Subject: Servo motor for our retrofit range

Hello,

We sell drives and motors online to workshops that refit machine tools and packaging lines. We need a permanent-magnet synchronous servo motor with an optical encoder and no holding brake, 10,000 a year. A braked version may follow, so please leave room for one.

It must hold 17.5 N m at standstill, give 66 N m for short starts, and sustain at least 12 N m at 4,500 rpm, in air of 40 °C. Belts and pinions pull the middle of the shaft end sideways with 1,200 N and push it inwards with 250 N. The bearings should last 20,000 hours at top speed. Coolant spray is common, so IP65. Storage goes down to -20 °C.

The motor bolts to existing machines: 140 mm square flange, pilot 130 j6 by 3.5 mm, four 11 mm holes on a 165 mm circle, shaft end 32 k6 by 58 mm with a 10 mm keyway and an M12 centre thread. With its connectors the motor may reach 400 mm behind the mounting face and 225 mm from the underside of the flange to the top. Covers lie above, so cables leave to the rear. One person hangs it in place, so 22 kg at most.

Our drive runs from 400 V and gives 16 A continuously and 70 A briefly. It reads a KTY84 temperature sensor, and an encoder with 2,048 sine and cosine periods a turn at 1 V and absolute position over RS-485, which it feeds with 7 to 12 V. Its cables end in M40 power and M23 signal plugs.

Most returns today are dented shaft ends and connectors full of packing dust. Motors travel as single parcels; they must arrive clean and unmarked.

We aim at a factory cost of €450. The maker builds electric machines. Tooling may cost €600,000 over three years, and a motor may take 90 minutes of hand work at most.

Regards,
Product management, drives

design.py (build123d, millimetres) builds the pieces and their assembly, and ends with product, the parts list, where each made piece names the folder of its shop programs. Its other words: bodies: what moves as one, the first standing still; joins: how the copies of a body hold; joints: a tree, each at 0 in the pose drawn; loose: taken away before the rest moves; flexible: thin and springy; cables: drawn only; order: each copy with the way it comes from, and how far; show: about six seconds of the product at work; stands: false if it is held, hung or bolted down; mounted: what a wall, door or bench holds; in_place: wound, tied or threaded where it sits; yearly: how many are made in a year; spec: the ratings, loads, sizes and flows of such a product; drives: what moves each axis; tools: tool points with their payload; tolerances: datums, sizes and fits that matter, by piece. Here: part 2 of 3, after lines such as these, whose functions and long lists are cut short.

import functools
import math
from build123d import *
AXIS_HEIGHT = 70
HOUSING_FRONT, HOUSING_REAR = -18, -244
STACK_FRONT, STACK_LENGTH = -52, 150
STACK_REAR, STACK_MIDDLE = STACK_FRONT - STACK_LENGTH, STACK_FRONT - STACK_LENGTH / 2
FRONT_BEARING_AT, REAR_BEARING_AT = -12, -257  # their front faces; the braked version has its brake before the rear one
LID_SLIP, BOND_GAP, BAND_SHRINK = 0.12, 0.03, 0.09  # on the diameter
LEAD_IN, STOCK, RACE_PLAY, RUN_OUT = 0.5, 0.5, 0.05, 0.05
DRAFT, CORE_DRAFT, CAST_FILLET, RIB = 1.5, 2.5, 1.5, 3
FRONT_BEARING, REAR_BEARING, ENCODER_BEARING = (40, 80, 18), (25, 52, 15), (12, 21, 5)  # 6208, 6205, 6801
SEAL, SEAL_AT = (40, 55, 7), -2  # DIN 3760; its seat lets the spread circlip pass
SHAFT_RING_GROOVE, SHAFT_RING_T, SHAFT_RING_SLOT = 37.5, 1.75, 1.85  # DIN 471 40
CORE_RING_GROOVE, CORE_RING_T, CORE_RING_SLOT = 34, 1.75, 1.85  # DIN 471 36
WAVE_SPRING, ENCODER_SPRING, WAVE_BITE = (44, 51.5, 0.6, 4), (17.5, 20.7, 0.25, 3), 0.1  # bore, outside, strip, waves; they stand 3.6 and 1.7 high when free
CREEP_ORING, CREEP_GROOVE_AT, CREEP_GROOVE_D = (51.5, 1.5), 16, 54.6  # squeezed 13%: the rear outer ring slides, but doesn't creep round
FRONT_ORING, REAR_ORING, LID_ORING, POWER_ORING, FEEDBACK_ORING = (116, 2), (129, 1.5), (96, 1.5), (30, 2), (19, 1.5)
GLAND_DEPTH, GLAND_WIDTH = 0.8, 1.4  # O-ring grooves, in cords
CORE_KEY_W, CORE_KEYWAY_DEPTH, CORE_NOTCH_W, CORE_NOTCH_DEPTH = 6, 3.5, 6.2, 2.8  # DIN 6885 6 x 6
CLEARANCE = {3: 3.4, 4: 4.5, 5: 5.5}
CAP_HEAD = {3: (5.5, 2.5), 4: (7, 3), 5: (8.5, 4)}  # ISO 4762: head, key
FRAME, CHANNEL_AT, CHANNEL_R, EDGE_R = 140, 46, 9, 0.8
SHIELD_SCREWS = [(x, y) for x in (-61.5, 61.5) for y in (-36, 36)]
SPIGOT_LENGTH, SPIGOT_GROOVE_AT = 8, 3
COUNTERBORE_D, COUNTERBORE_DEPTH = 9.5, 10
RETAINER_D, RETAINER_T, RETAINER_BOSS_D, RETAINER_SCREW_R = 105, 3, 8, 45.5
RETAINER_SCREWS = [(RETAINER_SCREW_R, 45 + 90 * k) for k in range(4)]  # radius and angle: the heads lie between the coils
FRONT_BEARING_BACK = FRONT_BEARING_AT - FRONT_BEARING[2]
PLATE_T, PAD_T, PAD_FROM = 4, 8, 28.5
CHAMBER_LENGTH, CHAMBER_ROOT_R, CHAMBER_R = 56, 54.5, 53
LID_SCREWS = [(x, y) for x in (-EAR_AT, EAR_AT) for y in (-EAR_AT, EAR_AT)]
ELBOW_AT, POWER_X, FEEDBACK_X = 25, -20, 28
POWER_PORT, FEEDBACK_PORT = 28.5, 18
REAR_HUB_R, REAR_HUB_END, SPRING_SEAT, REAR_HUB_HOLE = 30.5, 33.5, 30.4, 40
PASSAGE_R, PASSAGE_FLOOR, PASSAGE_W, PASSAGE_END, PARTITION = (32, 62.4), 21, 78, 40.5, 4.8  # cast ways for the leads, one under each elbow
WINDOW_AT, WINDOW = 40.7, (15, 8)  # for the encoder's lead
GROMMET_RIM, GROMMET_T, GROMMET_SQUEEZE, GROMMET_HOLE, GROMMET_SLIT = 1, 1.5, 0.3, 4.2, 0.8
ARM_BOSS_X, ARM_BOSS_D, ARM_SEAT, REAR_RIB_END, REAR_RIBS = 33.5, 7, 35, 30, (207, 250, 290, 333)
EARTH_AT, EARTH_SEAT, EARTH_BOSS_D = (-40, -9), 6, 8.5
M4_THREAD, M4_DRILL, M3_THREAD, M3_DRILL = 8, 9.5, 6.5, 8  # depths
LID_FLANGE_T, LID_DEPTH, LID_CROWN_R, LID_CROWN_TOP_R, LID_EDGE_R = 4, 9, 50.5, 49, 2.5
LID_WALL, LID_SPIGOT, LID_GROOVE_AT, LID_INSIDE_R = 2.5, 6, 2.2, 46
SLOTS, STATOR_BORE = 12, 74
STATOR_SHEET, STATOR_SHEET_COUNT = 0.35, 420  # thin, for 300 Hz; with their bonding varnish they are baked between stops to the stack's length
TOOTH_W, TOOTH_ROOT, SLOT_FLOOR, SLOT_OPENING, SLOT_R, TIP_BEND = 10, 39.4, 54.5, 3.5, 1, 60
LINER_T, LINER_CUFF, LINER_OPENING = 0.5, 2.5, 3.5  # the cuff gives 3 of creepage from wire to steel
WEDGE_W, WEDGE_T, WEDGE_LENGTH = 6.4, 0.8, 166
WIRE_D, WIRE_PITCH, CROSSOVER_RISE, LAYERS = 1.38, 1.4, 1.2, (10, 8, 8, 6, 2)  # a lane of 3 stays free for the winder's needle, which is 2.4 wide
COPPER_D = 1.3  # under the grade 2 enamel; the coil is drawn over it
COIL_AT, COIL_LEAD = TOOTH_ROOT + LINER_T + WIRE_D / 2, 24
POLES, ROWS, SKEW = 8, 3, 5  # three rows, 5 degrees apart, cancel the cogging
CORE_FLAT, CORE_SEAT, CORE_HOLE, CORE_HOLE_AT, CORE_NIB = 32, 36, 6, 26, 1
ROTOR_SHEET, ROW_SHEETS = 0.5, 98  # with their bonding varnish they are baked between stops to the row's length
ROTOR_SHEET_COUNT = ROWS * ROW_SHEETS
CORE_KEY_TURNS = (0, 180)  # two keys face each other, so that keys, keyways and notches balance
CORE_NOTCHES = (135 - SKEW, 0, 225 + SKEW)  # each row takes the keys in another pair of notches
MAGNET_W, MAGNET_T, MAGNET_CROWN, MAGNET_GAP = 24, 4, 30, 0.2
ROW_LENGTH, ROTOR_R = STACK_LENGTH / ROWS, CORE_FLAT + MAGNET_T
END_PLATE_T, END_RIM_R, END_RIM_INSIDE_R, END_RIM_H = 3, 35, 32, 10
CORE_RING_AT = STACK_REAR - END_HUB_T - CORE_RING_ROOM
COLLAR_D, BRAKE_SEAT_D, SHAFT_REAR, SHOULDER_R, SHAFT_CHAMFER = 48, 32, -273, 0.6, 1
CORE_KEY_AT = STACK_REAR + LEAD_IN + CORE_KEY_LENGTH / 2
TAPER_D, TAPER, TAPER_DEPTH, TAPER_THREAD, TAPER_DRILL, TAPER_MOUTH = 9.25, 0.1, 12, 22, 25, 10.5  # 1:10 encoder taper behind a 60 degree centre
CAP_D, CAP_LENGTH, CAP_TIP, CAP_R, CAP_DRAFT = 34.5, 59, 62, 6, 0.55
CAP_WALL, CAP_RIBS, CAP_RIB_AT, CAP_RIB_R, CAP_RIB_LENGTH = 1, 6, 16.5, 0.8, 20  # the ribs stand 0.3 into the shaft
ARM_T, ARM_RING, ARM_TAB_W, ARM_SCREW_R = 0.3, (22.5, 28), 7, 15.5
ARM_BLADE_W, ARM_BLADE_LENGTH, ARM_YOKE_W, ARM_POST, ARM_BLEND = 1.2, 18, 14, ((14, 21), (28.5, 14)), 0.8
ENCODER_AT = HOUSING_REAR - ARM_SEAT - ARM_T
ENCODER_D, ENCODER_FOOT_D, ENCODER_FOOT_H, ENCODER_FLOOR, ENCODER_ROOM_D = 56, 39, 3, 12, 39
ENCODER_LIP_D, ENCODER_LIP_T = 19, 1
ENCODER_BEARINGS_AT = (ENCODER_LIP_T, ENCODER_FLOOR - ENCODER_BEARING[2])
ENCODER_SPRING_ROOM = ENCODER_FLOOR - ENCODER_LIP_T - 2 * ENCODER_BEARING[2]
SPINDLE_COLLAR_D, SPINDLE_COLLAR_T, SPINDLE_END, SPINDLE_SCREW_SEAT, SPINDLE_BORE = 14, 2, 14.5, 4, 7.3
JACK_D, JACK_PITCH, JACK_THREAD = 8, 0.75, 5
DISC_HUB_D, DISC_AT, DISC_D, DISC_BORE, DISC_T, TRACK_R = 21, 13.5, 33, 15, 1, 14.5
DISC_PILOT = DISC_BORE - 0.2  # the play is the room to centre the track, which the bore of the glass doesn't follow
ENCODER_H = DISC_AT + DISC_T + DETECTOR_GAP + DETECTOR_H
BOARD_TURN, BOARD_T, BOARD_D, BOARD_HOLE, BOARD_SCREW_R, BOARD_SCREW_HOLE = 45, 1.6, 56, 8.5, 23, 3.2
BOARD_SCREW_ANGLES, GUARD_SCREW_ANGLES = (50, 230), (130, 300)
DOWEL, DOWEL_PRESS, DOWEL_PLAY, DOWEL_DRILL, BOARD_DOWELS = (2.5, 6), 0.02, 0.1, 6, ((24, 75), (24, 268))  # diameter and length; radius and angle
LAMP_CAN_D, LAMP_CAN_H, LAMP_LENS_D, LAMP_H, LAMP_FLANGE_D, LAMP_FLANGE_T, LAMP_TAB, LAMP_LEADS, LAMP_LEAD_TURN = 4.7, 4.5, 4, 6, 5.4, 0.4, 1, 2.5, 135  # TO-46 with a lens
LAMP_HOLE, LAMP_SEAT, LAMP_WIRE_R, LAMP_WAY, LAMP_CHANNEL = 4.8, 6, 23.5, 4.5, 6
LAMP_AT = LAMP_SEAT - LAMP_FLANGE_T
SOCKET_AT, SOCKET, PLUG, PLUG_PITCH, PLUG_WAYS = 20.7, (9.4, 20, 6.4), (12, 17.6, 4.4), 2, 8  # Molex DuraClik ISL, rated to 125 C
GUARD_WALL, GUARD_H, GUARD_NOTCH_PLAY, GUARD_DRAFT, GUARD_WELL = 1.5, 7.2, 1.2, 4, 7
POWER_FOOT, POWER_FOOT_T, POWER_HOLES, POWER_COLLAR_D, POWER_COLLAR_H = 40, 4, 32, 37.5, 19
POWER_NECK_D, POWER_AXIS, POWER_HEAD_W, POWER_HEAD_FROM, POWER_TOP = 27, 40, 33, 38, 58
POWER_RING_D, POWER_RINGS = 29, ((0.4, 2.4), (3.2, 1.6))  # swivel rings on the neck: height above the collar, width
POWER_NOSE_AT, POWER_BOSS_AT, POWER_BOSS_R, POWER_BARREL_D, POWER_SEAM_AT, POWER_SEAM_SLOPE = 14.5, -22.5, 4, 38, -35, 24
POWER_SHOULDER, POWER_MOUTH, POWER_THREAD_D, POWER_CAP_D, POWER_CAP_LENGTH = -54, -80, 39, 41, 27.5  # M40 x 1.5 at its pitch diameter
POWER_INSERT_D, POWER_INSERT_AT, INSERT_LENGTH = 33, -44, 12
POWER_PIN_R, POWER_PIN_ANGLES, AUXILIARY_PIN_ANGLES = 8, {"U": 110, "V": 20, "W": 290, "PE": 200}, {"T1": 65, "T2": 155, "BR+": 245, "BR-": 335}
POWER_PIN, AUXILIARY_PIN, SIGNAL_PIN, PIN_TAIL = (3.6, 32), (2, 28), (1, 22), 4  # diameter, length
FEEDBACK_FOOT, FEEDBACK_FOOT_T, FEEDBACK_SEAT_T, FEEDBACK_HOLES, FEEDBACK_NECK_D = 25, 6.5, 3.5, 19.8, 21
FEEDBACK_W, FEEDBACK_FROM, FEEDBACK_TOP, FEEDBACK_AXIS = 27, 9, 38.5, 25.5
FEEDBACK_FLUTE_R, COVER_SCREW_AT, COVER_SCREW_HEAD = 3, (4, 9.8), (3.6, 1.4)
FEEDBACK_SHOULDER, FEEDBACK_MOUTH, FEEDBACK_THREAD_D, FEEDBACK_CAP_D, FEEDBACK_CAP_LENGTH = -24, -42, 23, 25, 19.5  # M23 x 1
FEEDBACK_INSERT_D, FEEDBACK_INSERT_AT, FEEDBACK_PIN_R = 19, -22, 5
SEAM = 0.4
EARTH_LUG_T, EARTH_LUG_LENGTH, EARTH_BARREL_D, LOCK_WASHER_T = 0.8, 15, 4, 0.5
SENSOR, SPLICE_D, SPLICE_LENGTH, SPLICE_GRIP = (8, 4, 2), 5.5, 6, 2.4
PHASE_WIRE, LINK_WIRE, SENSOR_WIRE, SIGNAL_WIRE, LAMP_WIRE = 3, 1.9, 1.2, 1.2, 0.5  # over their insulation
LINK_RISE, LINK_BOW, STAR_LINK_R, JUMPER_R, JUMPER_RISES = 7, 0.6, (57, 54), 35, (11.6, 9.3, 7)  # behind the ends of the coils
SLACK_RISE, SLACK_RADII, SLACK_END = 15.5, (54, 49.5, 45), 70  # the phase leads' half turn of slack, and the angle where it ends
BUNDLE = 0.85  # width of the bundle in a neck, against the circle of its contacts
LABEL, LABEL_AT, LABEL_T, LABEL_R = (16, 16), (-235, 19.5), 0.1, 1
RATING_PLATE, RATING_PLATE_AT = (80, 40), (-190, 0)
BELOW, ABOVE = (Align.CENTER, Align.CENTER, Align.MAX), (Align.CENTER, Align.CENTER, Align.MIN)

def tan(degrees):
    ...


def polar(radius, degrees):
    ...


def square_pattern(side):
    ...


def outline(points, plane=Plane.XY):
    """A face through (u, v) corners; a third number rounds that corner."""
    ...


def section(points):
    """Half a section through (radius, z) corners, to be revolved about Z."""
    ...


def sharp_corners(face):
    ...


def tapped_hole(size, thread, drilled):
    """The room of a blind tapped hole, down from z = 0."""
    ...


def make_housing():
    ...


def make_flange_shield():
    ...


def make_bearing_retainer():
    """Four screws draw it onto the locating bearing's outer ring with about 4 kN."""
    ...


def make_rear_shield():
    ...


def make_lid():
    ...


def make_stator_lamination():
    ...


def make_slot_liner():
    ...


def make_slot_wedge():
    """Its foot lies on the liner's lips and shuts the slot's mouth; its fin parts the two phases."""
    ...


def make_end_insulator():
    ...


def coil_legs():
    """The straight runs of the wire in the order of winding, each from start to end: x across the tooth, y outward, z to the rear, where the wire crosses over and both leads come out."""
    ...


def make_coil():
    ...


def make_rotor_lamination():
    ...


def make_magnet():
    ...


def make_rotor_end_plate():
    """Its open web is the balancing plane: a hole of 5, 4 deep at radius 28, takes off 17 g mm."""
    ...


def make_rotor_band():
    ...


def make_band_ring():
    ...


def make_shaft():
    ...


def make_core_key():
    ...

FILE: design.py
def make_shaft_cap():
    """Tapered crush ribs grip the end of the shaft."""
    r, lean = CAP_D / 2, CAP_LENGTH * tan(CAP_DRAFT)
    with BuildPart() as cap:
        revolve(section([(0, 0), (r, 0, CAP_R), (r + lean, -CAP_LENGTH), (0, -CAP_LENGTH)]), Axis.Z)
        with BuildPart(mode=Mode.SUBTRACT):
            revolve(section([(0, -CAP_WALL), (r - CAP_WALL, -CAP_WALL, CAP_R - CAP_WALL), (r + lean - CAP_WALL, -CAP_LENGTH), (0, -CAP_LENGTH)]), Axis.Z)
            with Locations((0, 0, -CAP_R / 2)), PolarLocations(CAP_RIB_AT, CAP_RIBS, 180 / CAP_RIBS):
                Cone(0.2, CAP_RIB_R, CAP_RIB_LENGTH, align=BELOW, mode=Mode.SUBTRACT)
    return cap.part


def make_encoder_body():
    r, seat = ENCODER_D / 2, (ENCODER_BEARING[1] + BOND_GAP) / 2
    with BuildPart() as body:
        revolve(section([(ENCODER_LIP_D / 2, 0), (ENCODER_FOOT_D / 2, 0), (ENCODER_FOOT_D / 2, ENCODER_FOOT_H, 0.4), (r, ENCODER_FOOT_H),
                         (r, ENCODER_H - LEAD_IN), (r - LEAD_IN, ENCODER_H), (ENCODER_ROOM_D / 2, ENCODER_H), (ENCODER_ROOM_D / 2, ENCODER_FLOOR, 0.4),
                         (seat + 0.3, ENCODER_FLOOR), (seat, ENCODER_FLOOR - 0.3), (seat, ENCODER_LIP_T), (ENCODER_LIP_D / 2, ENCODER_LIP_T)]), Axis.Z)
        with PolarLocations(ARM_SCREW_R, 2, 90 - BOARD_TURN):
            Hole(3 / 2)
        with Locations(*(polar(BOARD_SCREW_R, angle) + (ENCODER_H,) for angle in BOARD_SCREW_ANGLES + GUARD_SCREW_ANGLES)):
            add(tapped_hole(3, M3_THREAD, M3_DRILL), mode=Mode.SUBTRACT)
        with Locations(*(polar(*at) + (ENCODER_H,) for at in BOARD_DOWELS)):
            Hole((DOWEL[0] - DOWEL_PRESS) / 2, DOWEL_DRILL)
        # Seat for the lamp's TO-46 can, a channel for its flange and tab, and the way of its wires to the board
        with Locations((-TRACK_R, 0)):
            Hole(LAMP_HOLE / 2)
        with Locations((-LAMP_WIRE_R, 0)):
            Hole(LAMP_WAY / 2)
        with BuildSketch():
            with Locations((-(TRACK_R + LAMP_WIRE_R) / 2, 0)):
                SlotCenterToCenter(LAMP_WIRE_R - TRACK_R, LAMP_CHANNEL)
        extrude(amount=LAMP_SEAT, mode=Mode.SUBTRACT)
    return body.part


SPINDLE_GAUGE = ENCODER_AT - SHAFT_REAR
SPINDLE_TIP = SPINDLE_GAUGE - TAPER_DEPTH + 2


def spindle_taper(z):
    return (TAPER_D + TAPER * (z - SPINDLE_GAUGE)) / 2


def make_encoder_spindle():
    """A screw in the jacking thread bears on the slackened centre screw and draws it out of its taper."""
    seat, collar, under = ENCODER_BEARING[0] / 2, SPINDLE_COLLAR_D / 2, ENCODER_LIP_T - SPINDLE_COLLAR_T
    with BuildPart() as spindle:
        revolve(section([(0, SPINDLE_TIP), (spindle_taper(SPINDLE_TIP) - 0.3, SPINDLE_TIP), (spindle_taper(SPINDLE_TIP + LEAD_IN), SPINDLE_TIP + LEAD_IN), (spindle_taper(under), under, 0.4), (collar, under),
                         (collar, ENCODER_LIP_T), (seat, ENCODER_LIP_T), (seat, SPINDLE_END - 0.3), (seat - 0.3, SPINDLE_END), (0, SPINDLE_END)]), Axis.Z)
        with Locations((0, 0, SPINDLE_END)):
            CounterBoreHole(CLEARANCE[4] / 2, SPINDLE_BORE / 2, SPINDLE_END - SPINDLE_SCREW_SEAT)
            Cylinder(JACK_D / 2, JACK_THREAD, align=BELOW, mode=Mode.SUBTRACT)
    return spindle.part


def make_disc_hub():
    bore, seat, top = (ENCODER_BEARING[0] + BOND_GAP) / 2, DISC_AT - ENCODER_FLOOR, DISC_AT + DISC_T - ENCODER_FLOOR
    with BuildPart() as hub:
        revolve(section([(bore, 0.3), (bore + 0.3, 0), (SPINDLE_COLLAR_D / 2, 0), (SPINDLE_COLLAR_D / 2 + 0.5, 0.5), (DISC_HUB_D / 2, 0.5), (DISC_HUB_D / 2, seat), (DISC_PILOT / 2, seat), (DISC_PILOT / 2, top), (bore, top)]), Axis.Z)
    return hub.part


def make_code_disc():
    with BuildPart() as disc:
        Cylinder(DISC_D / 2, DISC_T, align=ABOVE)
        Hole(DISC_BORE / 2)
    return disc.part


def make_encoder_lamp():
    """The tab on its flange marks the anode, and lies along the body's channel."""
    flange, can, lens = LAMP_FLANGE_D / 2, LAMP_CAN_D / 2, LAMP_LENS_D / 2
    with BuildPart() as lamp:
        revolve(section([(0, 0), (flange, 0), (flange, LAMP_FLANGE_T), (can, LAMP_FLANGE_T), (can, LAMP_CAN_H, 0.3), (lens, LAMP_CAN_H), (lens, LAMP_H, 1.4), (0, LAMP_H)]), Axis.Z)
        Box(flange + LAMP_TAB, LAMP_TAB, LAMP_FLANGE_T, align=(Align.MAX, Align.CENTER, Align.MIN))
        with PolarLocations(LAMP_LEADS / 2, 2, LAMP_LEAD_TURN, rotate=False):
            Box(0.5, 0.5, 4, align=BELOW)
    return lamp.part


def make_encoder_board():
    with BuildPart() as board:
        Cylinder(BOARD_D / 2, BOARD_T, align=ABOVE)
        Hole(BOARD_HOLE / 2)
        with Locations(*(polar(BOARD_SCREW_R, angle) for angle in BOARD_SCREW_ANGLES + GUARD_SCREW_ANGLES)):
            Hole(BOARD_SCREW_HOLE / 2)
        with Locations(*(polar(*at) for at in BOARD_DOWELS)):
            Hole((DOWEL[0] + DOWEL_PLAY) / 2)
    return board.part


def make_board_dowel():
    with BuildPart() as dowel:
        Cylinder(DOWEL[0] / 2, DOWEL[1], align=ABOVE)
        chamfer(dowel.edges().filter_by(GeomType.CIRCLE), DOWEL[0] / 10)
    return dowel.part


def make_encoder_socket():
    with BuildPart() as socket:
        Box(*SOCKET, align=ABOVE)
        with Locations((PLUG[0] / 2 - 1, 0, SOCKET[2] / 2)):
            add(make_encoder_plug(), mode=Mode.SUBTRACT)
    return socket.part


def make_encoder_plug():
    with BuildPart() as plug:
        Box(*PLUG)
        with Locations((0, 0, PLUG[2] / 2)):
            Box(PLUG[0], 4, 1, align=ABOVE)  # latch and key
    return plug.part


def guard_body(inset):
    """A drafted cup with a well at each screw, drawn in by inset."""
    r, high = BOARD_D / 2 - inset, GUARD_H - inset
    with BuildPart() as body:
        revolve(section([(0, 0), (r, 0), (r - high * tan(GUARD_DRAFT), high, GUARD_WALL + 0.8 - inset), (0, high)]), Axis.Z)
        with BuildSketch(Plane.XY.offset(GUARD_H)):
            with Locations(*(Rot(0, 0, angle) * Pos(BOARD_SCREW_R + 5, 0) for angle in GUARD_SCREW_ANGLES)):
                SlotCenterToCenter(10, GUARD_WELL + 2 * inset)
        extrude(amount=-GUARD_H, taper=GUARD_DRAFT, mode=Mode.SUBTRACT)
    return body.part


def guard_notch():
    """A drafted bay through wall and roof, in which the socket stands."""
    with BuildPart() as notch:
        with BuildSketch():
            with Locations((SOCKET_AT - SOCKET[0] / 2 - GUARD_NOTCH_PLAY, 0)):
                RectangleRounded(BOARD_D / 2, SOCKET[1] + 2 * GUARD_NOTCH_PLAY, GUARD_WALL, align=(Align.MIN, Align.CENTER))
        extrude(amount=GUARD_H, taper=GUARD_DRAFT)
    return notch.part


def make_encoder_guard():
    with BuildPart() as guard:
        add(guard_body(0))
        Cone(BOARD_D / 2 - 0.3, BOARD_D / 2 - 0.4, GUARD_WALL, align=ABOVE)
        add(guard_body(GUARD_WALL), mode=Mode.SUBTRACT)
        add(guard_notch(), mode=Mode.SUBTRACT)
        with Locations(*(polar(BOARD_SCREW_R, angle) for angle in GUARD_SCREW_ANGLES)):
            Hole(CLEARANCE[3] / 2)
    return guard.part


def make_torque_arm():
    """A ring between two crossed pairs of parallel blades: stiff against turning, soft across the shaft and along it."""
    with BuildPart() as arm:
        with BuildSketch() as face:
            Circle(ARM_RING[1])
            with Locations((0, -ARM_BLADE_LENGTH)):
                Rectangle(2 * ARM_BOSS_X + ARM_BLADE_W, ARM_YOKE_W, align=(Align.CENTER, Align.MAX))
            Circle(ARM_RING[0], mode=Mode.SUBTRACT)
            # A post carries the inner blades' couple down to the yoke
            add(outline([*((x, -ARM_RING[0]) for x, _ in ARM_POST), *ARM_POST[::-1]]))
            for eyes, length, turn in ((((ARM_BOSS_X, 0), (-ARM_BOSS_X, 0)), ARM_BLADE_LENGTH, -90), (((0, ARM_SCREW_R), (0, -ARM_SCREW_R)), ARM_RING[0] - 2, 0)):
                with Locations(*(Pos(*eye) * Rot(0, 0, turn) for eye in eyes)):
                    Rectangle(length, ARM_BLADE_W, align=(Align.MIN, Align.CENTER))
                    Circle(ARM_TAB_W / 2)
                    Circle(CLEARANCE[3] / 2, mode=Mode.SUBTRACT)
            fillet(sharp_corners(face.face()), ARM_BLEND)
        extrude(amount=ARM_T)
    return arm.part


def make_lead_grommet():
    """Slit, to go over the finished harness. The window squeezes it onto the wires, and a bead holds it under the wall."""
    with BuildPart() as grommet:
        for z, grown, height, taper in ((0, GROMMET_RIM, GROMMET_T, 5), (0, GROMMET_SQUEEZE, -RIB, 5), (-RIB, GROMMET_SQUEEZE + 0.1, -GROMMET_T, 30)):
            with BuildSketch(Plane.XY.offset(z)):
                SlotOverall(WINDOW[0] + 2 * grown, WINDOW[1] + 2 * grown, rotation=90)
            extrude(amount=height, taper=taper)
        Hole(GROMMET_HOLE / 2)
        Box(WINDOW[1], GROMMET_SLIT, 4 * RIB, align=(Align.MIN, Align.CENTER, Align.CENTER), mode=Mode.SUBTRACT)
    return grommet.part


def make_label(size):
    with BuildPart() as label:
        with BuildSketch():
            RectangleRounded(*size, LABEL_R)
        extrude(amount=LABEL_T)
    return label.part


def oring_gland(ring):
    """The groove under an elbow's foot."""
    r, width, depth = (ring[0] + ring[1]) / 2, GLAND_WIDTH * ring[1], GLAND_DEPTH * ring[1]
    return section([(r - width / 2, 0), (r + width / 2, 0), (r + width / 2, depth), (r - width / 2, depth)])


def make_power_foot():
    with BuildPart() as foot:
        with BuildSketch():
            RectangleRounded(POWER_FOOT, POWER_FOOT, 4)
        extrude(amount=POWER_FOOT_T)
        revolve(section([(0, 0), (POWER_COLLAR_D / 2, 0), (POWER_COLLAR_D / 2, POWER_COLLAR_H, 1), (0, POWER_COLLAR_H)]), Axis.Z)
        with Locations((0, 0, POWER_COLLAR_H)):
            CounterBoreHole(POWER_NECK_D / 2 - 2, POWER_NECK_D / 2, POWER_COLLAR_H - POWER_FOOT_T)
        revolve(oring_gland(POWER_ORING), Axis.Z, mode=Mode.SUBTRACT)
        with Locations(*square_pattern(POWER_HOLES)):
            Hole(CLEARANCE[4] / 2)
    return foot.part


def barrel_plane(height):
    """Half sections of what lies along an elbow's barrel: (x, radius)."""
    return Plane.XY.offset(height), Axis((0, 0, height), (1, 0, 0))


def power_elbow_body(inset):
    """The shell's outside, drawn in by inset."""
    plane, axis = barrel_plane(POWER_AXIS)
    barrel, half = POWER_BARREL_D / 2 - inset, POWER_HEAD_W / 2 - inset
    with BuildPart() as body:
        # Head: flat sides that sweep in to the screw boss at its nose
        apex = POWER_NOSE_AT + (POWER_BOSS_R - inset) * math.sqrt(2)
        plan = [(POWER_BOSS_AT, -half), (apex - half, -half, half), (apex, 0, POWER_BOSS_R - inset), (apex - half, half, half), (POWER_BOSS_AT, half)]
        extrude(outline(plan, Plane.XY.offset(POWER_HEAD_FROM + inset)), POWER_TOP - POWER_HEAD_FROM - 2 * inset)
        fillet([e for e in body.edges().filter_by(Plane.XY) if e.center().X > POWER_BOSS_AT + 1], 1.5 - inset)
        with Locations((0, 0, POWER_FOOT_T)):
            Cylinder(POWER_NECK_D / 2 - inset, POWER_AXIS, align=ABOVE)
        with BuildSketch(Plane.XY.offset(POWER_HEAD_FROM - 6 + inset)):
            with Locations((POWER_BOSS_AT, 0)):
                SlotCenterToCenter(POWER_HEAD_W - 1, 2 * (POWER_BOSS_R - inset), rotation=90)
        extrude(amount=POWER_TOP - POWER_HEAD_FROM + 6 - 2 * inset)
        # Barrel, which flares to the shoulder behind the thread
        revolve(outline([(0, 0), (0, POWER_NECK_D / 2 - 1 - inset), (-12, half - 0.5), (POWER_BOSS_AT, barrel - 1.5), (POWER_SEAM_AT + 8, barrel), (POWER_SEAM_AT - 5, barrel), (POWER_SHOULDER, POWER_CAP_D / 2 - inset), (POWER_SHOULDER, 0)], plane), axis)
    return body.part

def make_power_elbow():
    plane, axis = barrel_plane(POWER_AXIS)
    low, run = POWER_AXIS - 3.5, 60
    with BuildPart() as elbow:
        add(power_elbow_body(0))
        # Slanting seam between the two half shells
        rise = low + run * tan(POWER_SEAM_SLOPE)
        seam = [(POWER_SEAM_AT, 10), (POWER_SEAM_AT, low), (POWER_SEAM_AT + run, rise), (POWER_SEAM_AT + run, rise + SEAM), (POWER_SEAM_AT - SEAM, low + SEAM), (POWER_SEAM_AT - SEAM, 10)]
        extrude(outline(seam, Plane.XZ), POWER_FOOT, both=True, mode=Mode.SUBTRACT)
        add(power_elbow_body(SEAM))
        revolve(outline([(POWER_SHOULDER, 0), (POWER_SHOULDER, POWER_THREAD_D / 2), (POWER_MOUTH + 1, POWER_THREAD_D / 2), (POWER_MOUTH, POWER_THREAD_D / 2 - 1), (POWER_MOUTH, 0)], plane), axis)
        for above, width in POWER_RINGS:
            with Locations((0, 0, POWER_COLLAR_H + above)):
                Cylinder(POWER_RING_D / 2, width, align=ABOVE)
        # Recesses with the heads of the screws that close the shells
        with BuildSketch(Plane.XY.offset(POWER_AXIS + 2.5)):
            with Locations((POWER_SEAM_AT + 4, POWER_BARREL_D / 2), (POWER_SEAM_AT + 4, -POWER_BARREL_D / 2)):
                RectangleRounded(8.6, 14, 3)
        extrude(amount=20, mode=Mode.SUBTRACT)
        with Locations((POWER_NOSE_AT, 0, POWER_TOP)):
            Cylinder(2.9, 2, align=BELOW, mode=Mode.SUBTRACT)
        with Locations((POWER_SEAM_AT + 4, 15.5, POWER_AXIS + 2.5), (POWER_SEAM_AT + 4, -15.5, POWER_AXIS + 2.5), (POWER_NOSE_AT, 0, POWER_TOP - 2)):
            add(pan_head(5, 2.1))
        # Wire room and the insert's seat
        Cylinder(POWER_NECK_D / 2 - 2, POWER_TOP - 6, align=ABOVE, mode=Mode.SUBTRACT)
        revolve(outline([(0, 0), (0, 10.5), (-12, 13), (POWER_BOSS_AT, 13), (POWER_BOSS_AT - 3, 11), (POWER_SEAM_AT - 1, 11), (POWER_SEAM_AT - 3, 15), (POWER_INSERT_AT, 15),
                         (POWER_INSERT_AT, POWER_INSERT_D / 2), (POWER_MOUTH, POWER_INSERT_D / 2), (POWER_MOUTH, 0)], plane), axis, mode=Mode.SUBTRACT)
    return elbow.part


def make_feedback_foot():
    with BuildPart() as foot:
        with BuildSketch():
            RectangleRounded(FEEDBACK_FOOT, FEEDBACK_FOOT, 2.5)
        extrude(amount=FEEDBACK_FOOT_T)
        chamfer(foot.edges().group_by(Axis.Z)[-1], 0.8)
        with Locations((0, 0, FEEDBACK_FOOT_T)):
            CounterBoreHole(FEEDBACK_PORT / 2, FEEDBACK_NECK_D / 2, FEEDBACK_FOOT_T - FEEDBACK_SEAT_T)
            with Locations(*square_pattern(FEEDBACK_HOLES)):
                CounterBoreHole(CLEARANCE[3] / 2, 3, FEEDBACK_FOOT_T - FEEDBACK_SEAT_T)
        revolve(oring_gland(FEEDBACK_ORING), Axis.Z, mode=Mode.SUBTRACT)
    return foot.part


def feedback_elbow_body(inset):
    """The shell's outside, drawn in by inset: it swells from the round shoulder to an upright barrel."""
    middle, height = (FEEDBACK_FROM + FEEDBACK_TOP) / 2, FEEDBACK_TOP - FEEDBACK_FROM
    rows = ((FEEDBACK_SHOULDER, FEEDBACK_AXIS, FEEDBACK_CAP_D, FEEDBACK_CAP_D, 12), (-17, middle, FEEDBACK_W, height, 10), (-6, middle, FEEDBACK_W, height, 4), (FEEDBACK_W / 2, middle, FEEDBACK_W, height, 4))
    with BuildPart() as body:
        for x, z, wide, high, radius in rows:
            with BuildSketch(Plane.YZ.offset(x)):
                with Locations((0, z)):
                    RectangleRounded(wide - 2 * inset, high - 2 * inset, radius - inset)
        loft(ruled=True)
        half, nose = FEEDBACK_W / 2 + 0.2 - inset, FEEDBACK_W / 2 - 0.1 - inset
        extrude(outline([(FEEDBACK_SHOULDER, -half), (nose, -half, 10 - inset), (nose, half, 10 - inset), (FEEDBACK_SHOULDER, half)]), FEEDBACK_TOP + 1, mode=Mode.INTERSECT)
    return body.part


def make_feedback_elbow():
    plane, axis = barrel_plane(FEEDBACK_AXIS)
    with BuildPart() as elbow:
        add(feedback_elbow_body(0))
        # Seam round the wiring cover
        with BuildSketch(Plane.XZ):
            with Locations((17, 15)):
                RectangleRounded(40, 40, 11)
                RectangleRounded(40 - 2 * SEAM, 40 - 2 * SEAM, 11 - SEAM, mode=Mode.SUBTRACT)
        extrude(amount=FEEDBACK_W, both=True, mode=Mode.SUBTRACT)
        add(feedback_elbow_body(SEAM))
        # A flute down each front corner lets a screw and a straight driver through to the foot
        with Locations((FEEDBACK_HOLES / 2, 0)), GridLocations(0, FEEDBACK_HOLES, 1, 2):
            Hole(FEEDBACK_FLUTE_R)
        # The cover's two sunk screws
        with Locations((COVER_SCREW_AT[0], 0, FEEDBACK_TOP - COVER_SCREW_HEAD[1])), GridLocations(0, 2 * COVER_SCREW_AT[1], 1, 2):
            Cylinder(COVER_SCREW_HEAD[0] / 2 + SEAM, 2 * COVER_SCREW_HEAD[1], align=ABOVE, mode=Mode.SUBTRACT)
            add(pan_head(*COVER_SCREW_HEAD))
        with Locations((0, 0, FEEDBACK_SEAT_T)):
            Cylinder(FEEDBACK_NECK_D / 2, FEEDBACK_FROM, align=ABOVE)
        revolve(outline([(FEEDBACK_SHOULDER, 0), (FEEDBACK_SHOULDER, FEEDBACK_THREAD_D / 2), (FEEDBACK_MOUTH + 0.7, FEEDBACK_THREAD_D / 2), (FEEDBACK_MOUTH, FEEDBACK_THREAD_D / 2 - 0.7), (FEEDBACK_MOUTH, 0)], plane), axis)
        # Wire room and the insert's seat
        Cylinder(FEEDBACK_NECK_D / 2 - 1.5, FEEDBACK_TOP - 4, align=ABOVE, mode=Mode.SUBTRACT)
        revolve(outline([(0, 0), (0, 8), (FEEDBACK_INSERT_AT, 8), (FEEDBACK_INSERT_AT, FEEDBACK_INSERT_D / 2), (FEEDBACK_MOUTH, FEEDBACK_INSERT_D / 2), (FEEDBACK_MOUTH, 0)], plane), axis, mode=Mode.SUBTRACT)
    return elbow.part


POWER_PINS = {name: polar(POWER_PIN_R, angle) for name, angle in POWER_PIN_ANGLES.items()}
AUXILIARY_PINS = {name: polar(POWER_PIN_R, angle) for name, angle in AUXILIARY_PIN_ANGLES.items()}
SIGNAL_PINS = sorted(polar(FEEDBACK_PIN_R, 10 + 45 * k) for k in range(PLUG_WAYS))


def make_insert(diameter, *pins):
    with BuildPart() as insert:
        Cylinder(diameter / 2, INSERT_LENGTH, align=ABOVE)
        for (size, _), places in pins:
            with Locations(*places):
                Hole(size / 2)
    return insert.part


def make_pin(size):
    with BuildPart() as pin:
        revolve(section([(0, 0), (size[0] / 2, 0), (size[0] / 2, size[1], 0.4 * size[0]), (0, size[1])]), Axis.Z)
    return pin.part


def make_power_cap():
    r, bore = POWER_CAP_D / 2, POWER_THREAD_D / 2
    with BuildPart() as cap:
        revolve(section([(bore, 0), (r + 1, 0, 0.5), (r + 1, 2, 0.5), (r + 0.2, 3), (r - 0.2, POWER_CAP_LENGTH, 2.5), (0, POWER_CAP_LENGTH), (0, POWER_SHOULDER - POWER_MOUTH), (bore, POWER_SHOULDER - POWER_MOUTH, 1.5)]), Axis.Z)
    return cap.part


def make_feedback_cap():
    r, bore = FEEDBACK_CAP_D / 2, FEEDBACK_THREAD_D / 2
    with BuildPart() as cap:
        revolve(section([(bore, 0), (r, 0, 0.4), (r, FEEDBACK_CAP_LENGTH - 3), (r + 1, FEEDBACK_CAP_LENGTH - 2.2, 0.5), (r + 1, FEEDBACK_CAP_LENGTH, 0.8), (0, FEEDBACK_CAP_LENGTH),
                         (0, FEEDBACK_SHOULDER - FEEDBACK_MOUTH), (bore, FEEDBACK_SHOULDER - FEEDBACK_MOUTH)]), Axis.Z)
    return cap.part


def race(size, inner_ring, play):
    """The corners of the inner raceway, or with play those of the row of balls in it."""
    land, middle, depth = inner_ring / 2 + play, size[2] / 2, (inner_ring - size[0]) / 4
    return [(land, middle - size[2] / 4), (land - depth, middle, size[2] / 4), (land, middle + size[2] / 4)]


def make_inner_ring(size, outside, corner):
    bore, _, width = size
    with BuildPart() as ring:
        revolve(section([(bore / 2, 0, corner), (outside / 2, 0), *race(size, outside, 0), (outside / 2, width), (bore / 2, width, corner)]), Axis.Z)
    return ring.part


def make_outer_ring(size, inner_ring, corner):
    """With its balls, cage and seals as one body"""
    _, outside, width = size
    lip, land = inner_ring / 2 + RACE_PLAY, outside / 2 - (inner_ring - size[0]) / 2
    with BuildPart() as ring:
        revolve(section([(lip, 0.2), (land, 0.2), (land, 0), (outside / 2, 0, corner), (outside / 2, width, corner), (land, width), (land, width - 0.2), (lip, width - 0.2),
                         *race(size, inner_ring, RACE_PLAY)[::-1]]), Axis.Z)
    return ring.part


def make_shaft_ring(groove, thickness):
    r = groove / 2
    with BuildPart() as ring:
        with BuildSketch():
            with Locations((0, -0.8)):
                Circle(r + 3.1)
            with Locations((0, r + 2.1)):
                RectangleRounded(13, 7, 2)
            Circle(r, mode=Mode.SUBTRACT)
            Rectangle(2.5, groove, align=(Align.CENTER, Align.MIN), mode=Mode.SUBTRACT)
            with Locations((-3.8, r + 2.7), (3.8, r + 2.7)):
                Circle(1.25, mode=Mode.SUBTRACT)
        extrude(amount=thickness)
    return ring.part


SPRING_ROOM = SPRING_SEAT - (HOUSING_REAR - REAR_BEARING_AT + REAR_BEARING[2])


def make_wave_spring(size, room):
    bore, outside, strip, waves = size
    swing, steps = (room - strip) / 2 + WAVE_BITE, 8 * waves
    rims = [Edge.make_spline([Vector(*polar(d / 2, 360 * k / steps), swing * math.cos(2 * math.pi * waves * k / steps) - strip / 2) for k in range(steps)], periodic=True) for d in (bore, outside)]
    with BuildPart() as spring:
        add(Solid.extrude(Face.make_surface_from_curves(*rims), (0, 0, strip)))
    return spring.part


def make_lip_seal():
    """Its lip faces outward, so that spray and gear oil press it shut."""
    bore, outside, width = SEAL[0] / 2, SEAL[1] / 2 + 0.05, SEAL[2]
    with BuildPart() as seal:
        revolve(section([(outside, 0), (outside, width - 0.8), (outside - 0.4, width), (bore + 0.5, width), (bore + 0.8, 3.5), (bore - 0.05, 2), (bore + 0.8, 1), (bore + 2.4, 1), (bore + 2.2, width - 1.8), (outside - 1.6, width - 1.8), (outside - 1.6, 0)]), Axis.Z)
    return seal.part


def make_oring(size):
    with BuildPart() as ring:
        Torus((size[0] + size[1]) / 2, size[1] / 2)
    return ring.part


def make_cap_screw(size, length):
    head, key = CAP_HEAD[size]
    with BuildPart() as screw:
        revolve(section([(0, -length), (0.38 * size, -length), (size / 2, 0.12 * size - length), (size / 2, 0), (head / 2, 0), (head / 2, 0.9 * size), (head / 2 - 0.1 * size, size), (0, size)]), Axis.Z)
        with BuildSketch(Plane.XY.offset(size)):
            RegularPolygon(key / 2, 6, major_radius=False)
        extrude(amount=-0.55 * size, mode=Mode.SUBTRACT)
    return screw.part


def pan_head(diameter, height):
    with BuildPart() as head:
        revolve(section([(0, 0), (diameter / 2, 0), (diameter / 2, height, 0.6 * height), (0, height)]), Axis.Z)
        with BuildSketch(Plane.XY.offset(height)):
            Rectangle(0.5 * diameter, 0.12 * diameter)
            Rectangle(0.12 * diameter, 0.5 * diameter)
        extrude(amount=-0.6 * height, mode=Mode.SUBTRACT)
    return head.part


def make_lid_screw():
    with BuildPart() as screw:
        add(pan_head(8, 3.1))
        Cylinder(2, 10, align=BELOW)
        chamfer(screw.edges().sort_by(Axis.Z)[0], 0.48)
    return screw.part


def make_earth_lug():
    with BuildPart() as lug:
        with BuildSketch():
            Circle(4)
            Rectangle(EARTH_BARREL_D - 1, EARTH_LUG_LENGTH - 4, align=(Align.CENTER, Align.MIN))
            Circle(4.3 / 2, mode=Mode.SUBTRACT)
        extrude(amount=EARTH_LUG_T)
        with Locations((0, EARTH_LUG_LENGTH - 3, EARTH_BARREL_D / 2 + 0.1)):
            Cylinder(EARTH_BARREL_D / 2, 6, rotation=(90, 0, 0))
    return lug.part


def make_lock_washer():
    with BuildPart() as washer:
        with BuildSketch():
            Circle(4)
            Circle(4.3 / 2, mode=Mode.SUBTRACT)
            with PolarLocations(4, 8):
                Rectangle(1.8, 1.2, mode=Mode.SUBTRACT)
        extrude(amount=LOCK_WASHER_T)
    return washer.part


def make_temperature_sensor():
    with BuildPart() as sensor:
        Box(*SENSOR, align=ABOVE)
        fillet(sensor.edges().filter_by(Axis.X), 0.6)
    return sensor.part


def make_splice():
    with BuildPart() as splice:
        Cylinder(SPLICE_D / 2, SPLICE_LENGTH, align=ABOVE)
        Cylinder(COPPER_D / 2, SPLICE_GRIP, align=ABOVE, mode=Mode.SUBTRACT)
    return splice.part


def ahead(x, turn=0):
    """On the shaft's line at x, with z toward the drive end and y up."""
    return Location(Plane((x, 0, AXIS_HEIGHT), x_dir=(0, 1, 0), z_dir=(1, 0, 0))) * Rot(0, 0, turn)


def astern(x, turn=0):
    """On the shaft's line at x, with z toward the lid and y up."""
    return Location(Plane((x, 0, AXIS_HEIGHT), x_dir=(0, -1, 0), z_dir=(-1, 0, 0))) * Rot(0, 0, turn)


def gland_middle(groove_at, ring):
    return groove_at + GLAND_WIDTH * ring[1] / 2


LID_AT = HOUSING_REAR - CHAMBER_LENGTH
REAR = astern(HOUSING_REAR)
ENCODER = astern(ENCODER_AT, BOARD_TURN)
PLUG_PLACE = ENCODER * Pos(SOCKET_AT + PLUG[0] / 2 - 1, 0, ENCODER_H + BOARD_T + SOCKET[2] / 2)
GROMMET = REAR * Rot(0, 0, BOARD_TURN) * Pos(WINDOW_AT, 0, PASSAGE_END + RIB)
POWER = Pos(HOUSING_REAR - ELBOW_AT, -POWER_X, FRAME)
FEEDBACK = Pos(HOUSING_REAR - ELBOW_AT, -FEEDBACK_X, FRAME)
POWER_BARREL = REAR * Pos(POWER_X, FRAME / 2 + POWER_AXIS, ELBOW_AT)
FEEDBACK_BARREL = REAR * Pos(FEEDBACK_X, FRAME / 2 + FEEDBACK_AXIS, ELBOW_AT)
EARTH = REAR * Pos(*EARTH_AT, EARTH_SEAT) * Rot(0, 180, 0) * Rot(0, 0, 10)
COILS = [astern(STACK_MIDDLE, 360 / SLOTS * k) * Pos(0, COIL_AT, 0) for k in range(SLOTS)]
LAST_TURN = coil_legs()[-2][0]
SENSOR_PLACE = COILS[1] * Pos(0, LAST_TURN.Y - WIRE_PITCH / 2, LAST_TURN.Z + math.hypot(LAST_TURN.X, WIRE_PITCH / 2) + WIRE_D / 2)
ROW_TURNS = [90 - notch for notch in CORE_NOTCHES]
MAGNET_PLACES = [astern(STACK_FRONT - row * ROW_LENGTH, ROW_TURNS[row] + 360 / POLES * (k + 0.5)) * Pos(CORE_FLAT, 0, MAGNET_GAP / 2) for row in range(ROWS) for k in range(POLES)]
COIL_START, COIL_FINISH = coil_legs()[0][0], coil_legs()[-1][1]
PATHS = (0, SLOTS // 2)  # the first tooth of each parallel path
PHASE_SPLICES = [COILS[PATHS[1] + k] * Pos(COIL_START) * Pos(0, 0, -SPLICE_GRIP) for k in range(3)]
STAR_SPLICES = [COILS[first + 5] * Pos(COIL_FINISH) * Pos(0, 0, -SPLICE_GRIP) for first in PATHS]
(START_R, START_ANGLE), (FINISH_R, FINISH_ANGLE) = ((math.hypot(p.X, p.Y + COIL_AT), math.degrees(math.atan2(p.Y + COIL_AT, p.X))) for p in (COIL_START, COIL_FINISH))
LAMP = ENCODER * Pos(-TRACK_R, 0, LAMP_AT)
REARWARD, FORWARD, UPWARD = (0, 0, 1), (0, 0, -1), (0, 1, 0)


def via(place, point, way):
    """A point on a wire and its heading there, both given in a place's own frame."""
    at = (place * Pos(*point)).position
    return ["frame", [round(v, 2) for v in at], [round(v, 3) for v in ((place * Pos(*way)).position - place.position).normalized()]]


def wire(diameter, colour, *through):
    return {"d": diameter, "finish": f"{colour} plastic", "through": list(through)}


def up_the_elbow(x, pin, height, tail, bend):
    """From the platform's port round the elbow to a contact's tail."""
    across, along, top = x + BUNDLE * pin[0], ELBOW_AT - BUNDLE * pin[1], FRAME / 2 + height + pin[1]
    return [via(REAR, (across, FRAME / 2 - 12, along), UPWARD), via(REAR, (across, top - bend, along), UPWARD),
            via(REAR, (across, top, along + bend), REARWARD), via(REAR, (x + pin[0], top, ELBOW_AT - tail - PIN_TAIL), REARWARD)]


def to_power_contact(pin):
    """Through the cast passage and the power elbow."""
    x, y, bend = POWER_X + BUNDLE * pin[0], 41 + 0.65 * pin[1], 11
    return [via(REAR, (x, y, ELBOW_AT - BUNDLE * pin[1] - bend - 2), REARWARD), *up_the_elbow(POWER_X, pin, POWER_AXIS, POWER_INSERT_AT, bend)]


def round_the_winding(radius, angle, rise, inward=0, tooth=0):
    """A point on a wire that runs round behind the end turns."""
    return via(astern(STACK_MIDDLE, 360 / SLOTS * tooth), (*polar(radius, angle), COIL_START.Z + rise), (*polar(1, angle + 90 + inward), 0))


def coil_link(k):
    """The sleeved wire runs on from the finish of one tooth to the start of the third after it."""
    arc = [round_the_winding(FINISH_R + (START_R - FINISH_R) * f + 4 * f * (1 - f) * LINK_BOW, FINISH_ANGLE + (START_ANGLE + 90 - FINISH_ANGLE) * f, LINK_RISE, 8, k) for f in (0.13, 0.5, 0.85)]
    return wire(LINK_WIRE, "amber", via(COILS[k], COIL_FINISH, REARWARD), *arc, via(COILS[k + 3], COIL_START, FORWARD))


def star_link(path, phase):
    """The finish of a phase runs outside the links to the splice on its path's last tooth."""
    k, span = PATHS[path] + 3 + phase, 360 / SLOTS * (2 - phase)
    arc = [round_the_winding(STAR_LINK_R[phase], FINISH_ANGLE + angle, LINK_RISE + SPLICE_LENGTH - SPLICE_GRIP, tooth=k) for angle in range(15, round(span), 30)]
    return wire(LINK_WIRE, "amber", via(COILS[k], COIL_FINISH, REARWARD), *arc, via(STAR_SPLICES[path], (0, LINK_WIRE * (0.5 - phase), SPLICE_LENGTH), FORWARD))


def jumper(k):
    """The start of a phase's first path runs inside the links to the splice on the start of its second."""
    arc = [round_the_winding(JUMPER_R, START_ANGLE + angle, JUMPER_RISES[k], tooth=k) for angle in (22, 62, 102, 142)]
    crest = round_the_winding(JUMPER_R, START_ANGLE + 160, JUMPER_RISES[0], tooth=k)
    return wire(LINK_WIRE, "amber", via(COILS[k], COIL_START, REARWARD), *arc, crest, via(PHASE_SPLICES[k], (0, -PHASE_WIRE / 2, SPLICE_LENGTH), FORWARD))


def phase_lead(k, name, colour):
    """Half a turn of slack lies in ties on the end winding: it lets the insert come out of the elbow's mouth, and the rear shield off its bearing."""
    start = START_ANGLE + 360 / SLOTS * (PATHS[1] + k) + 24
    slack = [round_the_winding(SLACK_RADII[k], start + (360 + SLACK_END - start) * n / 3, SLACK_RISE) for n in range(4)]
    return wire(PHASE_WIRE, colour, via(PHASE_SPLICES[k], (0, LINK_WIRE / 2, SPLICE_LENGTH), REARWARD), *slack, *to_power_contact(POWER_PINS[name]))


def signal_wire(k, colour):
    """0.35 mm2 in ETFE for 150 C, the size that the plug's terminals crimp."""
    pin, across = SIGNAL_PINS[k], PLUG_PITCH * ((PLUG_WAYS - 1) / 2 - k)
    x, y = (v * (GROMMET_HOLE - SIGNAL_WIRE) / 2 / FEEDBACK_PIN_R for v in (-pin[1], -pin[0]))
    return wire(SIGNAL_WIRE, colour, via(PLUG_PLACE, (PLUG[0] / 2, across, 0), (1, 0, 0)),
                via(GROMMET, (x, y, 2 * GROMMET_T), FORWARD), via(GROMMET, (x, y, -RIB - GROMMET_T), FORWARD),
                via(REAR, (FEEDBACK_X + BUNDLE * pin[0], 42, ELBOW_AT - BUNDLE * pin[1]), UPWARD), *up_the_elbow(FEEDBACK_X, pin, FEEDBACK_AXIS, FEEDBACK_INSERT_AT, 6))


def lamp_wire(side, colour):
    x, y = polar(side * LAMP_LEADS / 2, LAMP_LEAD_TURN)
    return wire(LAMP_WIRE, colour, via(LAMP, (x - 0.25, y, -3.6), (-1, 0, 0)), via(ENCODER, (3 - LAMP_WIRE_R, y, LAMP_AT - 3.6), (-1, 0, 0)),
                via(ENCODER, (-LAMP_WIRE_R, y, LAMP_AT - 0.6), REARWARD), via(ENCODER, (-LAMP_WIRE_R, y, ENCODER_H), REARWARD))


def copies(name, last, first=1):
    return [f"{name}-{k}" for k in range(first, last + 1)]


def put(names, side, travel):
    """A step of assembly along the shaft: side 1 from the drive end, -1 from the rear."""
    return {"put": [names] if isinstance(names, str) else names, "from": [side, 0, 0], "travel": travel}


def lower(names, travel=30):
    return {"put": names, "from": [0, 0, 1], "travel": travel}


def level(radius, z, band):
    return {"at": [radius, 0, z], "place": band}


def fit(diameter, z, size, position=None):
    return {"at": [diameter / 2, 0, z], "size": size, **({"position": position} if position else {})}


if __name__ == "__main__":
    stator_lamination, rotor_lamination, liner, insulator, coil = make_stator_lamination(), make_rotor_lamination(), make_slot_liner(), make_end_insulator(), make_coil()
    magnet, end_plate, band_ring, core_key = make_magnet(), make_rotor_end_plate(), make_band_ring(), make_core_key()
    wedge, splice, dowel = make_slot_wedge(), make_splice(), make_board_dowel()
    encoder_inner, encoder_outer = make_inner_ring(ENCODER_BEARING, 14.9, 0.3), make_outer_ring(ENCODER_BEARING, 14.9, 0.3)
    power_pin, auxiliary_pin, signal_pin = make_pin(POWER_PIN), make_pin(AUXILIARY_PIN), make_pin(SIGNAL_PIN)
    m5x20, m4x10, m3x8, m3x6, lid_screw = make_cap_screw(5, 20), make_cap_screw(4, 10), make_cap_screw(3, 8), make_cap_screw(3, 6), make_lid_screw()
    assembly = Compound(children=[
        astern(HOUSING_FRONT) * make_housing(),  # Housing-1
        ahead(0) * make_flange_shield(),  # Flange shield-1
        REAR * make_rear_shield(),  # Rear shield-1
        astern(LID_AT) * make_lid(),  # Lid-1
        *[ahead(-COUNTERBORE_DEPTH) * Pos(*at) * m5x20 for at in SHIELD_SCREWS],  # Shield screw
        *[REAR * Pos(*at, PAD_T) * m5x20 for at in SHIELD_SCREWS],  # Shield screw
        *[astern(LID_AT) * Pos(*at, LID_FLANGE_T) * lid_screw for at in LID_SCREWS],  # Lid screw
        ahead(HOUSING_FRONT - gland_middle(SPIGOT_GROOVE_AT, FRONT_ORING)) * make_oring(FRONT_ORING),  # Front O ring-1
        ahead(HOUSING_REAR + gland_middle(SPIGOT_GROOVE_AT, REAR_ORING)) * make_oring(REAR_ORING),  # Rear O ring-1
        ahead(LID_AT + gland_middle(LID_GROOVE_AT, LID_ORING)) * make_oring(LID_ORING),  # Lid O ring-1
        *[astern(STACK_FRONT - k * (STACK_LENGTH - STATOR_SHEET) / (STATOR_SHEET_COUNT - 1)) * stator_lamination for k in range(STATOR_SHEET_COUNT)],  # Stator lamination
        *[astern(STACK_FRONT + LINER_CUFF, 360 / SLOTS * (k + 0.5)) * Pos(0, SLOT_FLOOR) * liner for k in range(SLOTS)],  # Slot liner
        *[place * insulator for place in (ahead(STACK_FRONT), astern(STACK_REAR))],  # End insulator
        *[place * coil for place in COILS],  # Coil
        *[astern(STACK_MIDDLE + WEDGE_LENGTH / 2, 360 / SLOTS * (k + 0.5)) * Pos(0, SLOT_FLOOR) * wedge for k in range(SLOTS)],  # Slot wedge
        SENSOR_PLACE * make_temperature_sensor(),  # Temperature sensor-1
        *[place * splice for place in PHASE_SPLICES + STAR_SPLICES],  # Winding splice
        ahead(0) * make_shaft(),  # Shaft-1
        *[ahead(CORE_KEY_AT, turn) * Pos(0, CORE_SEAT / 2 - CORE_KEYWAY_DEPTH) * core_key for turn in CORE_KEY_TURNS],  # Core key
        *[astern(STACK_FRONT - row * ROW_LENGTH - k * (ROW_LENGTH - ROTOR_SHEET) / (ROW_SHEETS - 1), ROW_TURNS[row]) * rotor_lamination for row in range(ROWS) for k in range(ROW_SHEETS)],  # Rotor lamination
        *[place * magnet for place in MAGNET_PLACES],  # Rotor magnet
        *[place * end_plate for place in (ahead(STACK_FRONT), astern(STACK_REAR))],  # Rotor end plate
        ahead(STACK_MIDDLE) * make_rotor_band(),  # Rotor band-1
        *[place * band_ring for place in (ahead(STACK_FRONT + END_RIM_H), astern(STACK_REAR - END_RIM_H))],  # Band ring
        astern(FRONT_BEARING_AT) * make_inner_ring(FRONT_BEARING, 52.6, 1.1),  # Front bearing inner-1
        astern(FRONT_BEARING_AT) * make_outer_ring(FRONT_BEARING, 52.6, 1.1),  # Front bearing outer-1
        astern(REAR_BEARING_AT) * make_inner_ring(REAR_BEARING, 33.6, 1),  # Rear bearing inner-1
        astern(REAR_BEARING_AT) * make_outer_ring(REAR_BEARING, 33.6, 1),  # Rear bearing outer-1
        ahead(FRONT_BEARING_AT) * make_shaft_ring(SHAFT_RING_GROOVE, SHAFT_RING_T),  # Shaft circlip-1
        astern(CORE_RING_AT, 180) * make_shaft_ring(CORE_RING_GROOVE, CORE_RING_T),  # Core circlip-1
        astern(FRONT_BEARING_BACK) * make_bearing_retainer(),  # Bearing retainer-1
        *[astern(FRONT_BEARING_BACK) * Pos(*polar(*at), RETAINER_T) * m4x10 for at in RETAINER_SCREWS],  # Retainer screw
        REAR * Pos(0, 0, gland_middle(CREEP_GROOVE_AT, CREEP_ORING)) * make_oring(CREEP_ORING),  # Bearing O ring-1
        REAR * Pos(0, 0, SPRING_SEAT - SPRING_ROOM / 2) * make_wave_spring(WAVE_SPRING, SPRING_ROOM),  # Wave spring-1
        astern(SEAL_AT) * make_lip_seal(),  # Lip seal-1
        EARTH * make_lock_washer(),  # Lock washer-1
        EARTH * Pos(0, 0, LOCK_WASHER_T) * make_earth_lug(),  # Earth lug-1
        EARTH * Pos(0, 0, LOCK_WASHER_T + EARTH_LUG_T) * make_cap_screw(4, 8),  # Earth screw-1
        ENCODER * make_encoder_body(),  # Encoder body-1
        ENCODER * make_encoder_spindle(),  # Encoder spindle-1
        *[ENCODER * Pos(0, 0, z) * encoder_inner for z in ENCODER_BEARINGS_AT],  # Encoder bearing inner
        *[ENCODER * Pos(0, 0, z) * encoder_outer for z in ENCODER_BEARINGS_AT],  # Encoder bearing outer
        ENCODER * Pos(0, 0, ENCODER_BEARINGS_AT[1] - ENCODER_SPRING_ROOM / 2) * make_wave_spring(ENCODER_SPRING, ENCODER_SPRING_ROOM),  # Encoder wave spring-1
        *[ENCODER * Pos(*polar(*at), ENCODER_H + BOARD_T - DOWEL[1] - DOWEL_PLAY) * dowel for at in BOARD_DOWELS],  # Board dowel
        ENCODER * Pos(0, 0, ENCODER_FLOOR) * make_disc_hub(),  # Disc hub-1
        ENCODER * Pos(0, 0, DISC_AT) * make_code_disc(),  # Code disc-1
        LAMP * make_encoder_lamp(),  # Encoder lamp-1
        ENCODER * Pos(0, 0, ENCODER_H) * make_encoder_board(),  # Encoder board-1
        ENCODER * Pos(SOCKET_AT, 0, ENCODER_H + BOARD_T) * make_encoder_socket(),  # Encoder socket-1
        PLUG_PLACE * make_encoder_plug(),  # Encoder plug-1
        GROMMET * make_lead_grommet(),  # Lead grommet-1
        ENCODER * Pos(0, 0, ENCODER_H + BOARD_T) * make_encoder_guard(),  # Encoder guard-1
        *[ENCODER * Pos(*polar(BOARD_SCREW_R, angle), ENCODER_H + BOARD_T + GUARD_WALL) * m3x8 for angle in GUARD_SCREW_ANGLES],  # Guard screw

        ENCODER * Pos(0, 0, SPINDLE_SCREW_SEAT) * make_cap_screw(4, 30),  # Spindle screw, thread lock-1
        REAR * Pos(0, 0, ARM_SEAT) * make_torque_arm(),  # Torque arm-1
        *[ENCODER * Pos(*polar(BOARD_SCREW_R, angle), ENCODER_H + BOARD_T) * m3x6 for angle in BOARD_SCREW_ANGLES],  # Encoder screw
        *[ahead(HOUSING_REAR - ARM_SEAT) * Pos(0, y) * m3x6 for y in (-ARM_SCREW_R, ARM_SCREW_R)],  # Encoder screw
        *[astern(ENCODER_AT) * Pos(x, 0) * m3x6 for x in (-ARM_BOSS_X, ARM_BOSS_X)],  # Encoder screw
        POWER * make_power_foot(),  # Power connector foot-1
        POWER * make_power_elbow(),  # Power connector elbow-1
        POWER * Pos(0, 0, GLAND_DEPTH * POWER_ORING[1] / 2) * make_oring(POWER_ORING),  # Power O ring-1
        *[POWER * Pos(*at, POWER_FOOT_T) * m4x10 for at in square_pattern(POWER_HOLES)],  # Power foot screw
        POWER_BARREL * Pos(0, 0, -POWER_INSERT_AT) * make_insert(POWER_INSERT_D, (POWER_PIN, POWER_PINS.values()), (AUXILIARY_PIN, AUXILIARY_PINS.values())),  # Power connector insert-1
        *[POWER_BARREL * Pos(*at, -POWER_INSERT_AT - PIN_TAIL) * power_pin for at in POWER_PINS.values()],  # Power contact
        *[POWER_BARREL * Pos(*at, -POWER_INSERT_AT - PIN_TAIL) * auxiliary_pin for at in AUXILIARY_PINS.values()],  # Auxiliary contact
        POWER_BARREL * Pos(0, 0, -POWER_SHOULDER) * make_power_cap(),  # Power dust cap-1
        FEEDBACK * make_feedback_foot(),  # Feedback connector foot-1
        FEEDBACK * make_feedback_elbow(),  # Feedback connector elbow-1
        FEEDBACK * Pos(0, 0, GLAND_DEPTH * FEEDBACK_ORING[1] / 2) * make_oring(FEEDBACK_ORING),  # Feedback O ring-1
        *[FEEDBACK * Pos(*at, FEEDBACK_SEAT_T) * m3x8 for at in square_pattern(FEEDBACK_HOLES)],  # Feedback foot screw
        FEEDBACK_BARREL * Pos(0, 0, -FEEDBACK_INSERT_AT) * make_insert(FEEDBACK_INSERT_D, (SIGNAL_PIN, SIGNAL_PINS)),  # Feedback connector insert-1
        *[FEEDBACK_BARREL * Pos(*at, -FEEDBACK_INSERT_AT - PIN_TAIL) * signal_pin for at in SIGNAL_PINS],  # Signal contact
        FEEDBACK_BARREL * Pos(0, 0, -FEEDBACK_SHOULDER) * make_feedback_cap(),  # Feedback dust cap-1
        ahead(CAP_TIP) * make_shaft_cap(),  # Shaft cap-1
        Pos(LABEL_AT[0], -FRAME / 2, AXIS_HEIGHT + LABEL_AT[1]) * Rot(90, 0, 0) * make_label(LABEL),  # Label-1
        Pos(RATING_PLATE_AT[0], FRAME / 2, AXIS_HEIGHT + RATING_PLATE_AT[1]) * Rot(-90, 0, 0) * make_label(RATING_PLATE),  # Rating plate-1
    ])

STATOR_SHEETS, ROTOR_SHEETS, MAGNETS = copies("Stator lamination", STATOR_SHEET_COUNT), copies("Rotor lamination", ROTOR_SHEET_COUNT), copies("Rotor magnet", POLES * ROWS)
ROTOR_ROWS = {f"row {k + 1}": ROTOR_SHEETS[k * ROTOR_SHEET_COUNT // ROWS:(k + 1) * ROTOR_SHEET_COUNT // ROWS] for k in range(ROWS)}
POWER_CONNECTOR = ["Power connector foot-1", "Power connector elbow-1", "Power connector insert-1", *copies("Power contact", 4), *copies("Auxiliary contact", 4)]
FEEDBACK_CONNECTOR = ["Feedback connector foot-1", "Feedback connector elbow-1", "Feedback connector insert-1", *copies("Signal contact", PLUG_WAYS)]
M40, M23 = "M40 swivelling angled power connector, 4 + 4 crimp contacts, 630 V 70 A, IP67", "M23 swivelling angled signal connector, 8 crimp contacts, 160 V 7 A, IP67"
GREASE = "filled for life with synthetic polyurea grease, -40 to 160 C"
BLACK = "#2c2d2d paint"

product = {
    "name": "Synchronous servo motor, 140 mm flange",
    "yearly": 10000,
    "pieces": {
        "Housing": {"folder": "housing", "material": "aluminium 6063-T6", "finish": BLACK, "inside": "aluminium"},
        "Flange shield": {"folder": "flange_shield", "material": "aluminium A380", "finish": BLACK},
        "Rear shield": {"folder": "rear_shield", "material": "aluminium A380", "finish": BLACK},
        "Lid": {"folder": "lid", "material": "aluminium A380", "finish": BLACK},
        "Stator lamination": {"folder": "stator_lamination", "material": "electrical steel M270-35A", "finish": "steel"},
        "Rotor lamination": {"folder": "rotor_lamination", "material": "electrical steel M400-50A", "finish": "steel"},
        "Bearing retainer": {"folder": "bearing_retainer", "material": "mild steel S235", "finish": "zinc steel"},
        "Slot liner": {"folder": "slot_liner", "material": "PPSU", "finish": "#efe6cf plastic"},
        "Slot wedge": {"folder": "slot_wedge", "material": "PPSU", "finish": "#efe6cf plastic"},
        "End insulator": {"folder": "end_insulator", "material": "PPS-GF40", "finish": "black plastic"},
        "Coil": {"folder": "coil", "material": "copper", "finish": "copper", "flexible": True},  # enamelled, and needle-wound on its tooth
        "Shaft": {"folder": "shaft", "material": "steel C45", "finish": "steel"},
        "Rotor end plate": {"folder": "rotor_end_plate", "material": "stainless steel 303", "finish": "stainless steel"},
        "Band ring": {"folder": "band_ring", "material": "stainless steel 304", "finish": "stainless steel"},
        "Shaft cap": {"folder": "shaft_cap", "material": "LDPE", "finish": "#f02a14 plastic", "flexible": True},
        "Encoder body": {"folder": "encoder_body", "material": "aluminium 6061-T6", "finish": "aluminium"},
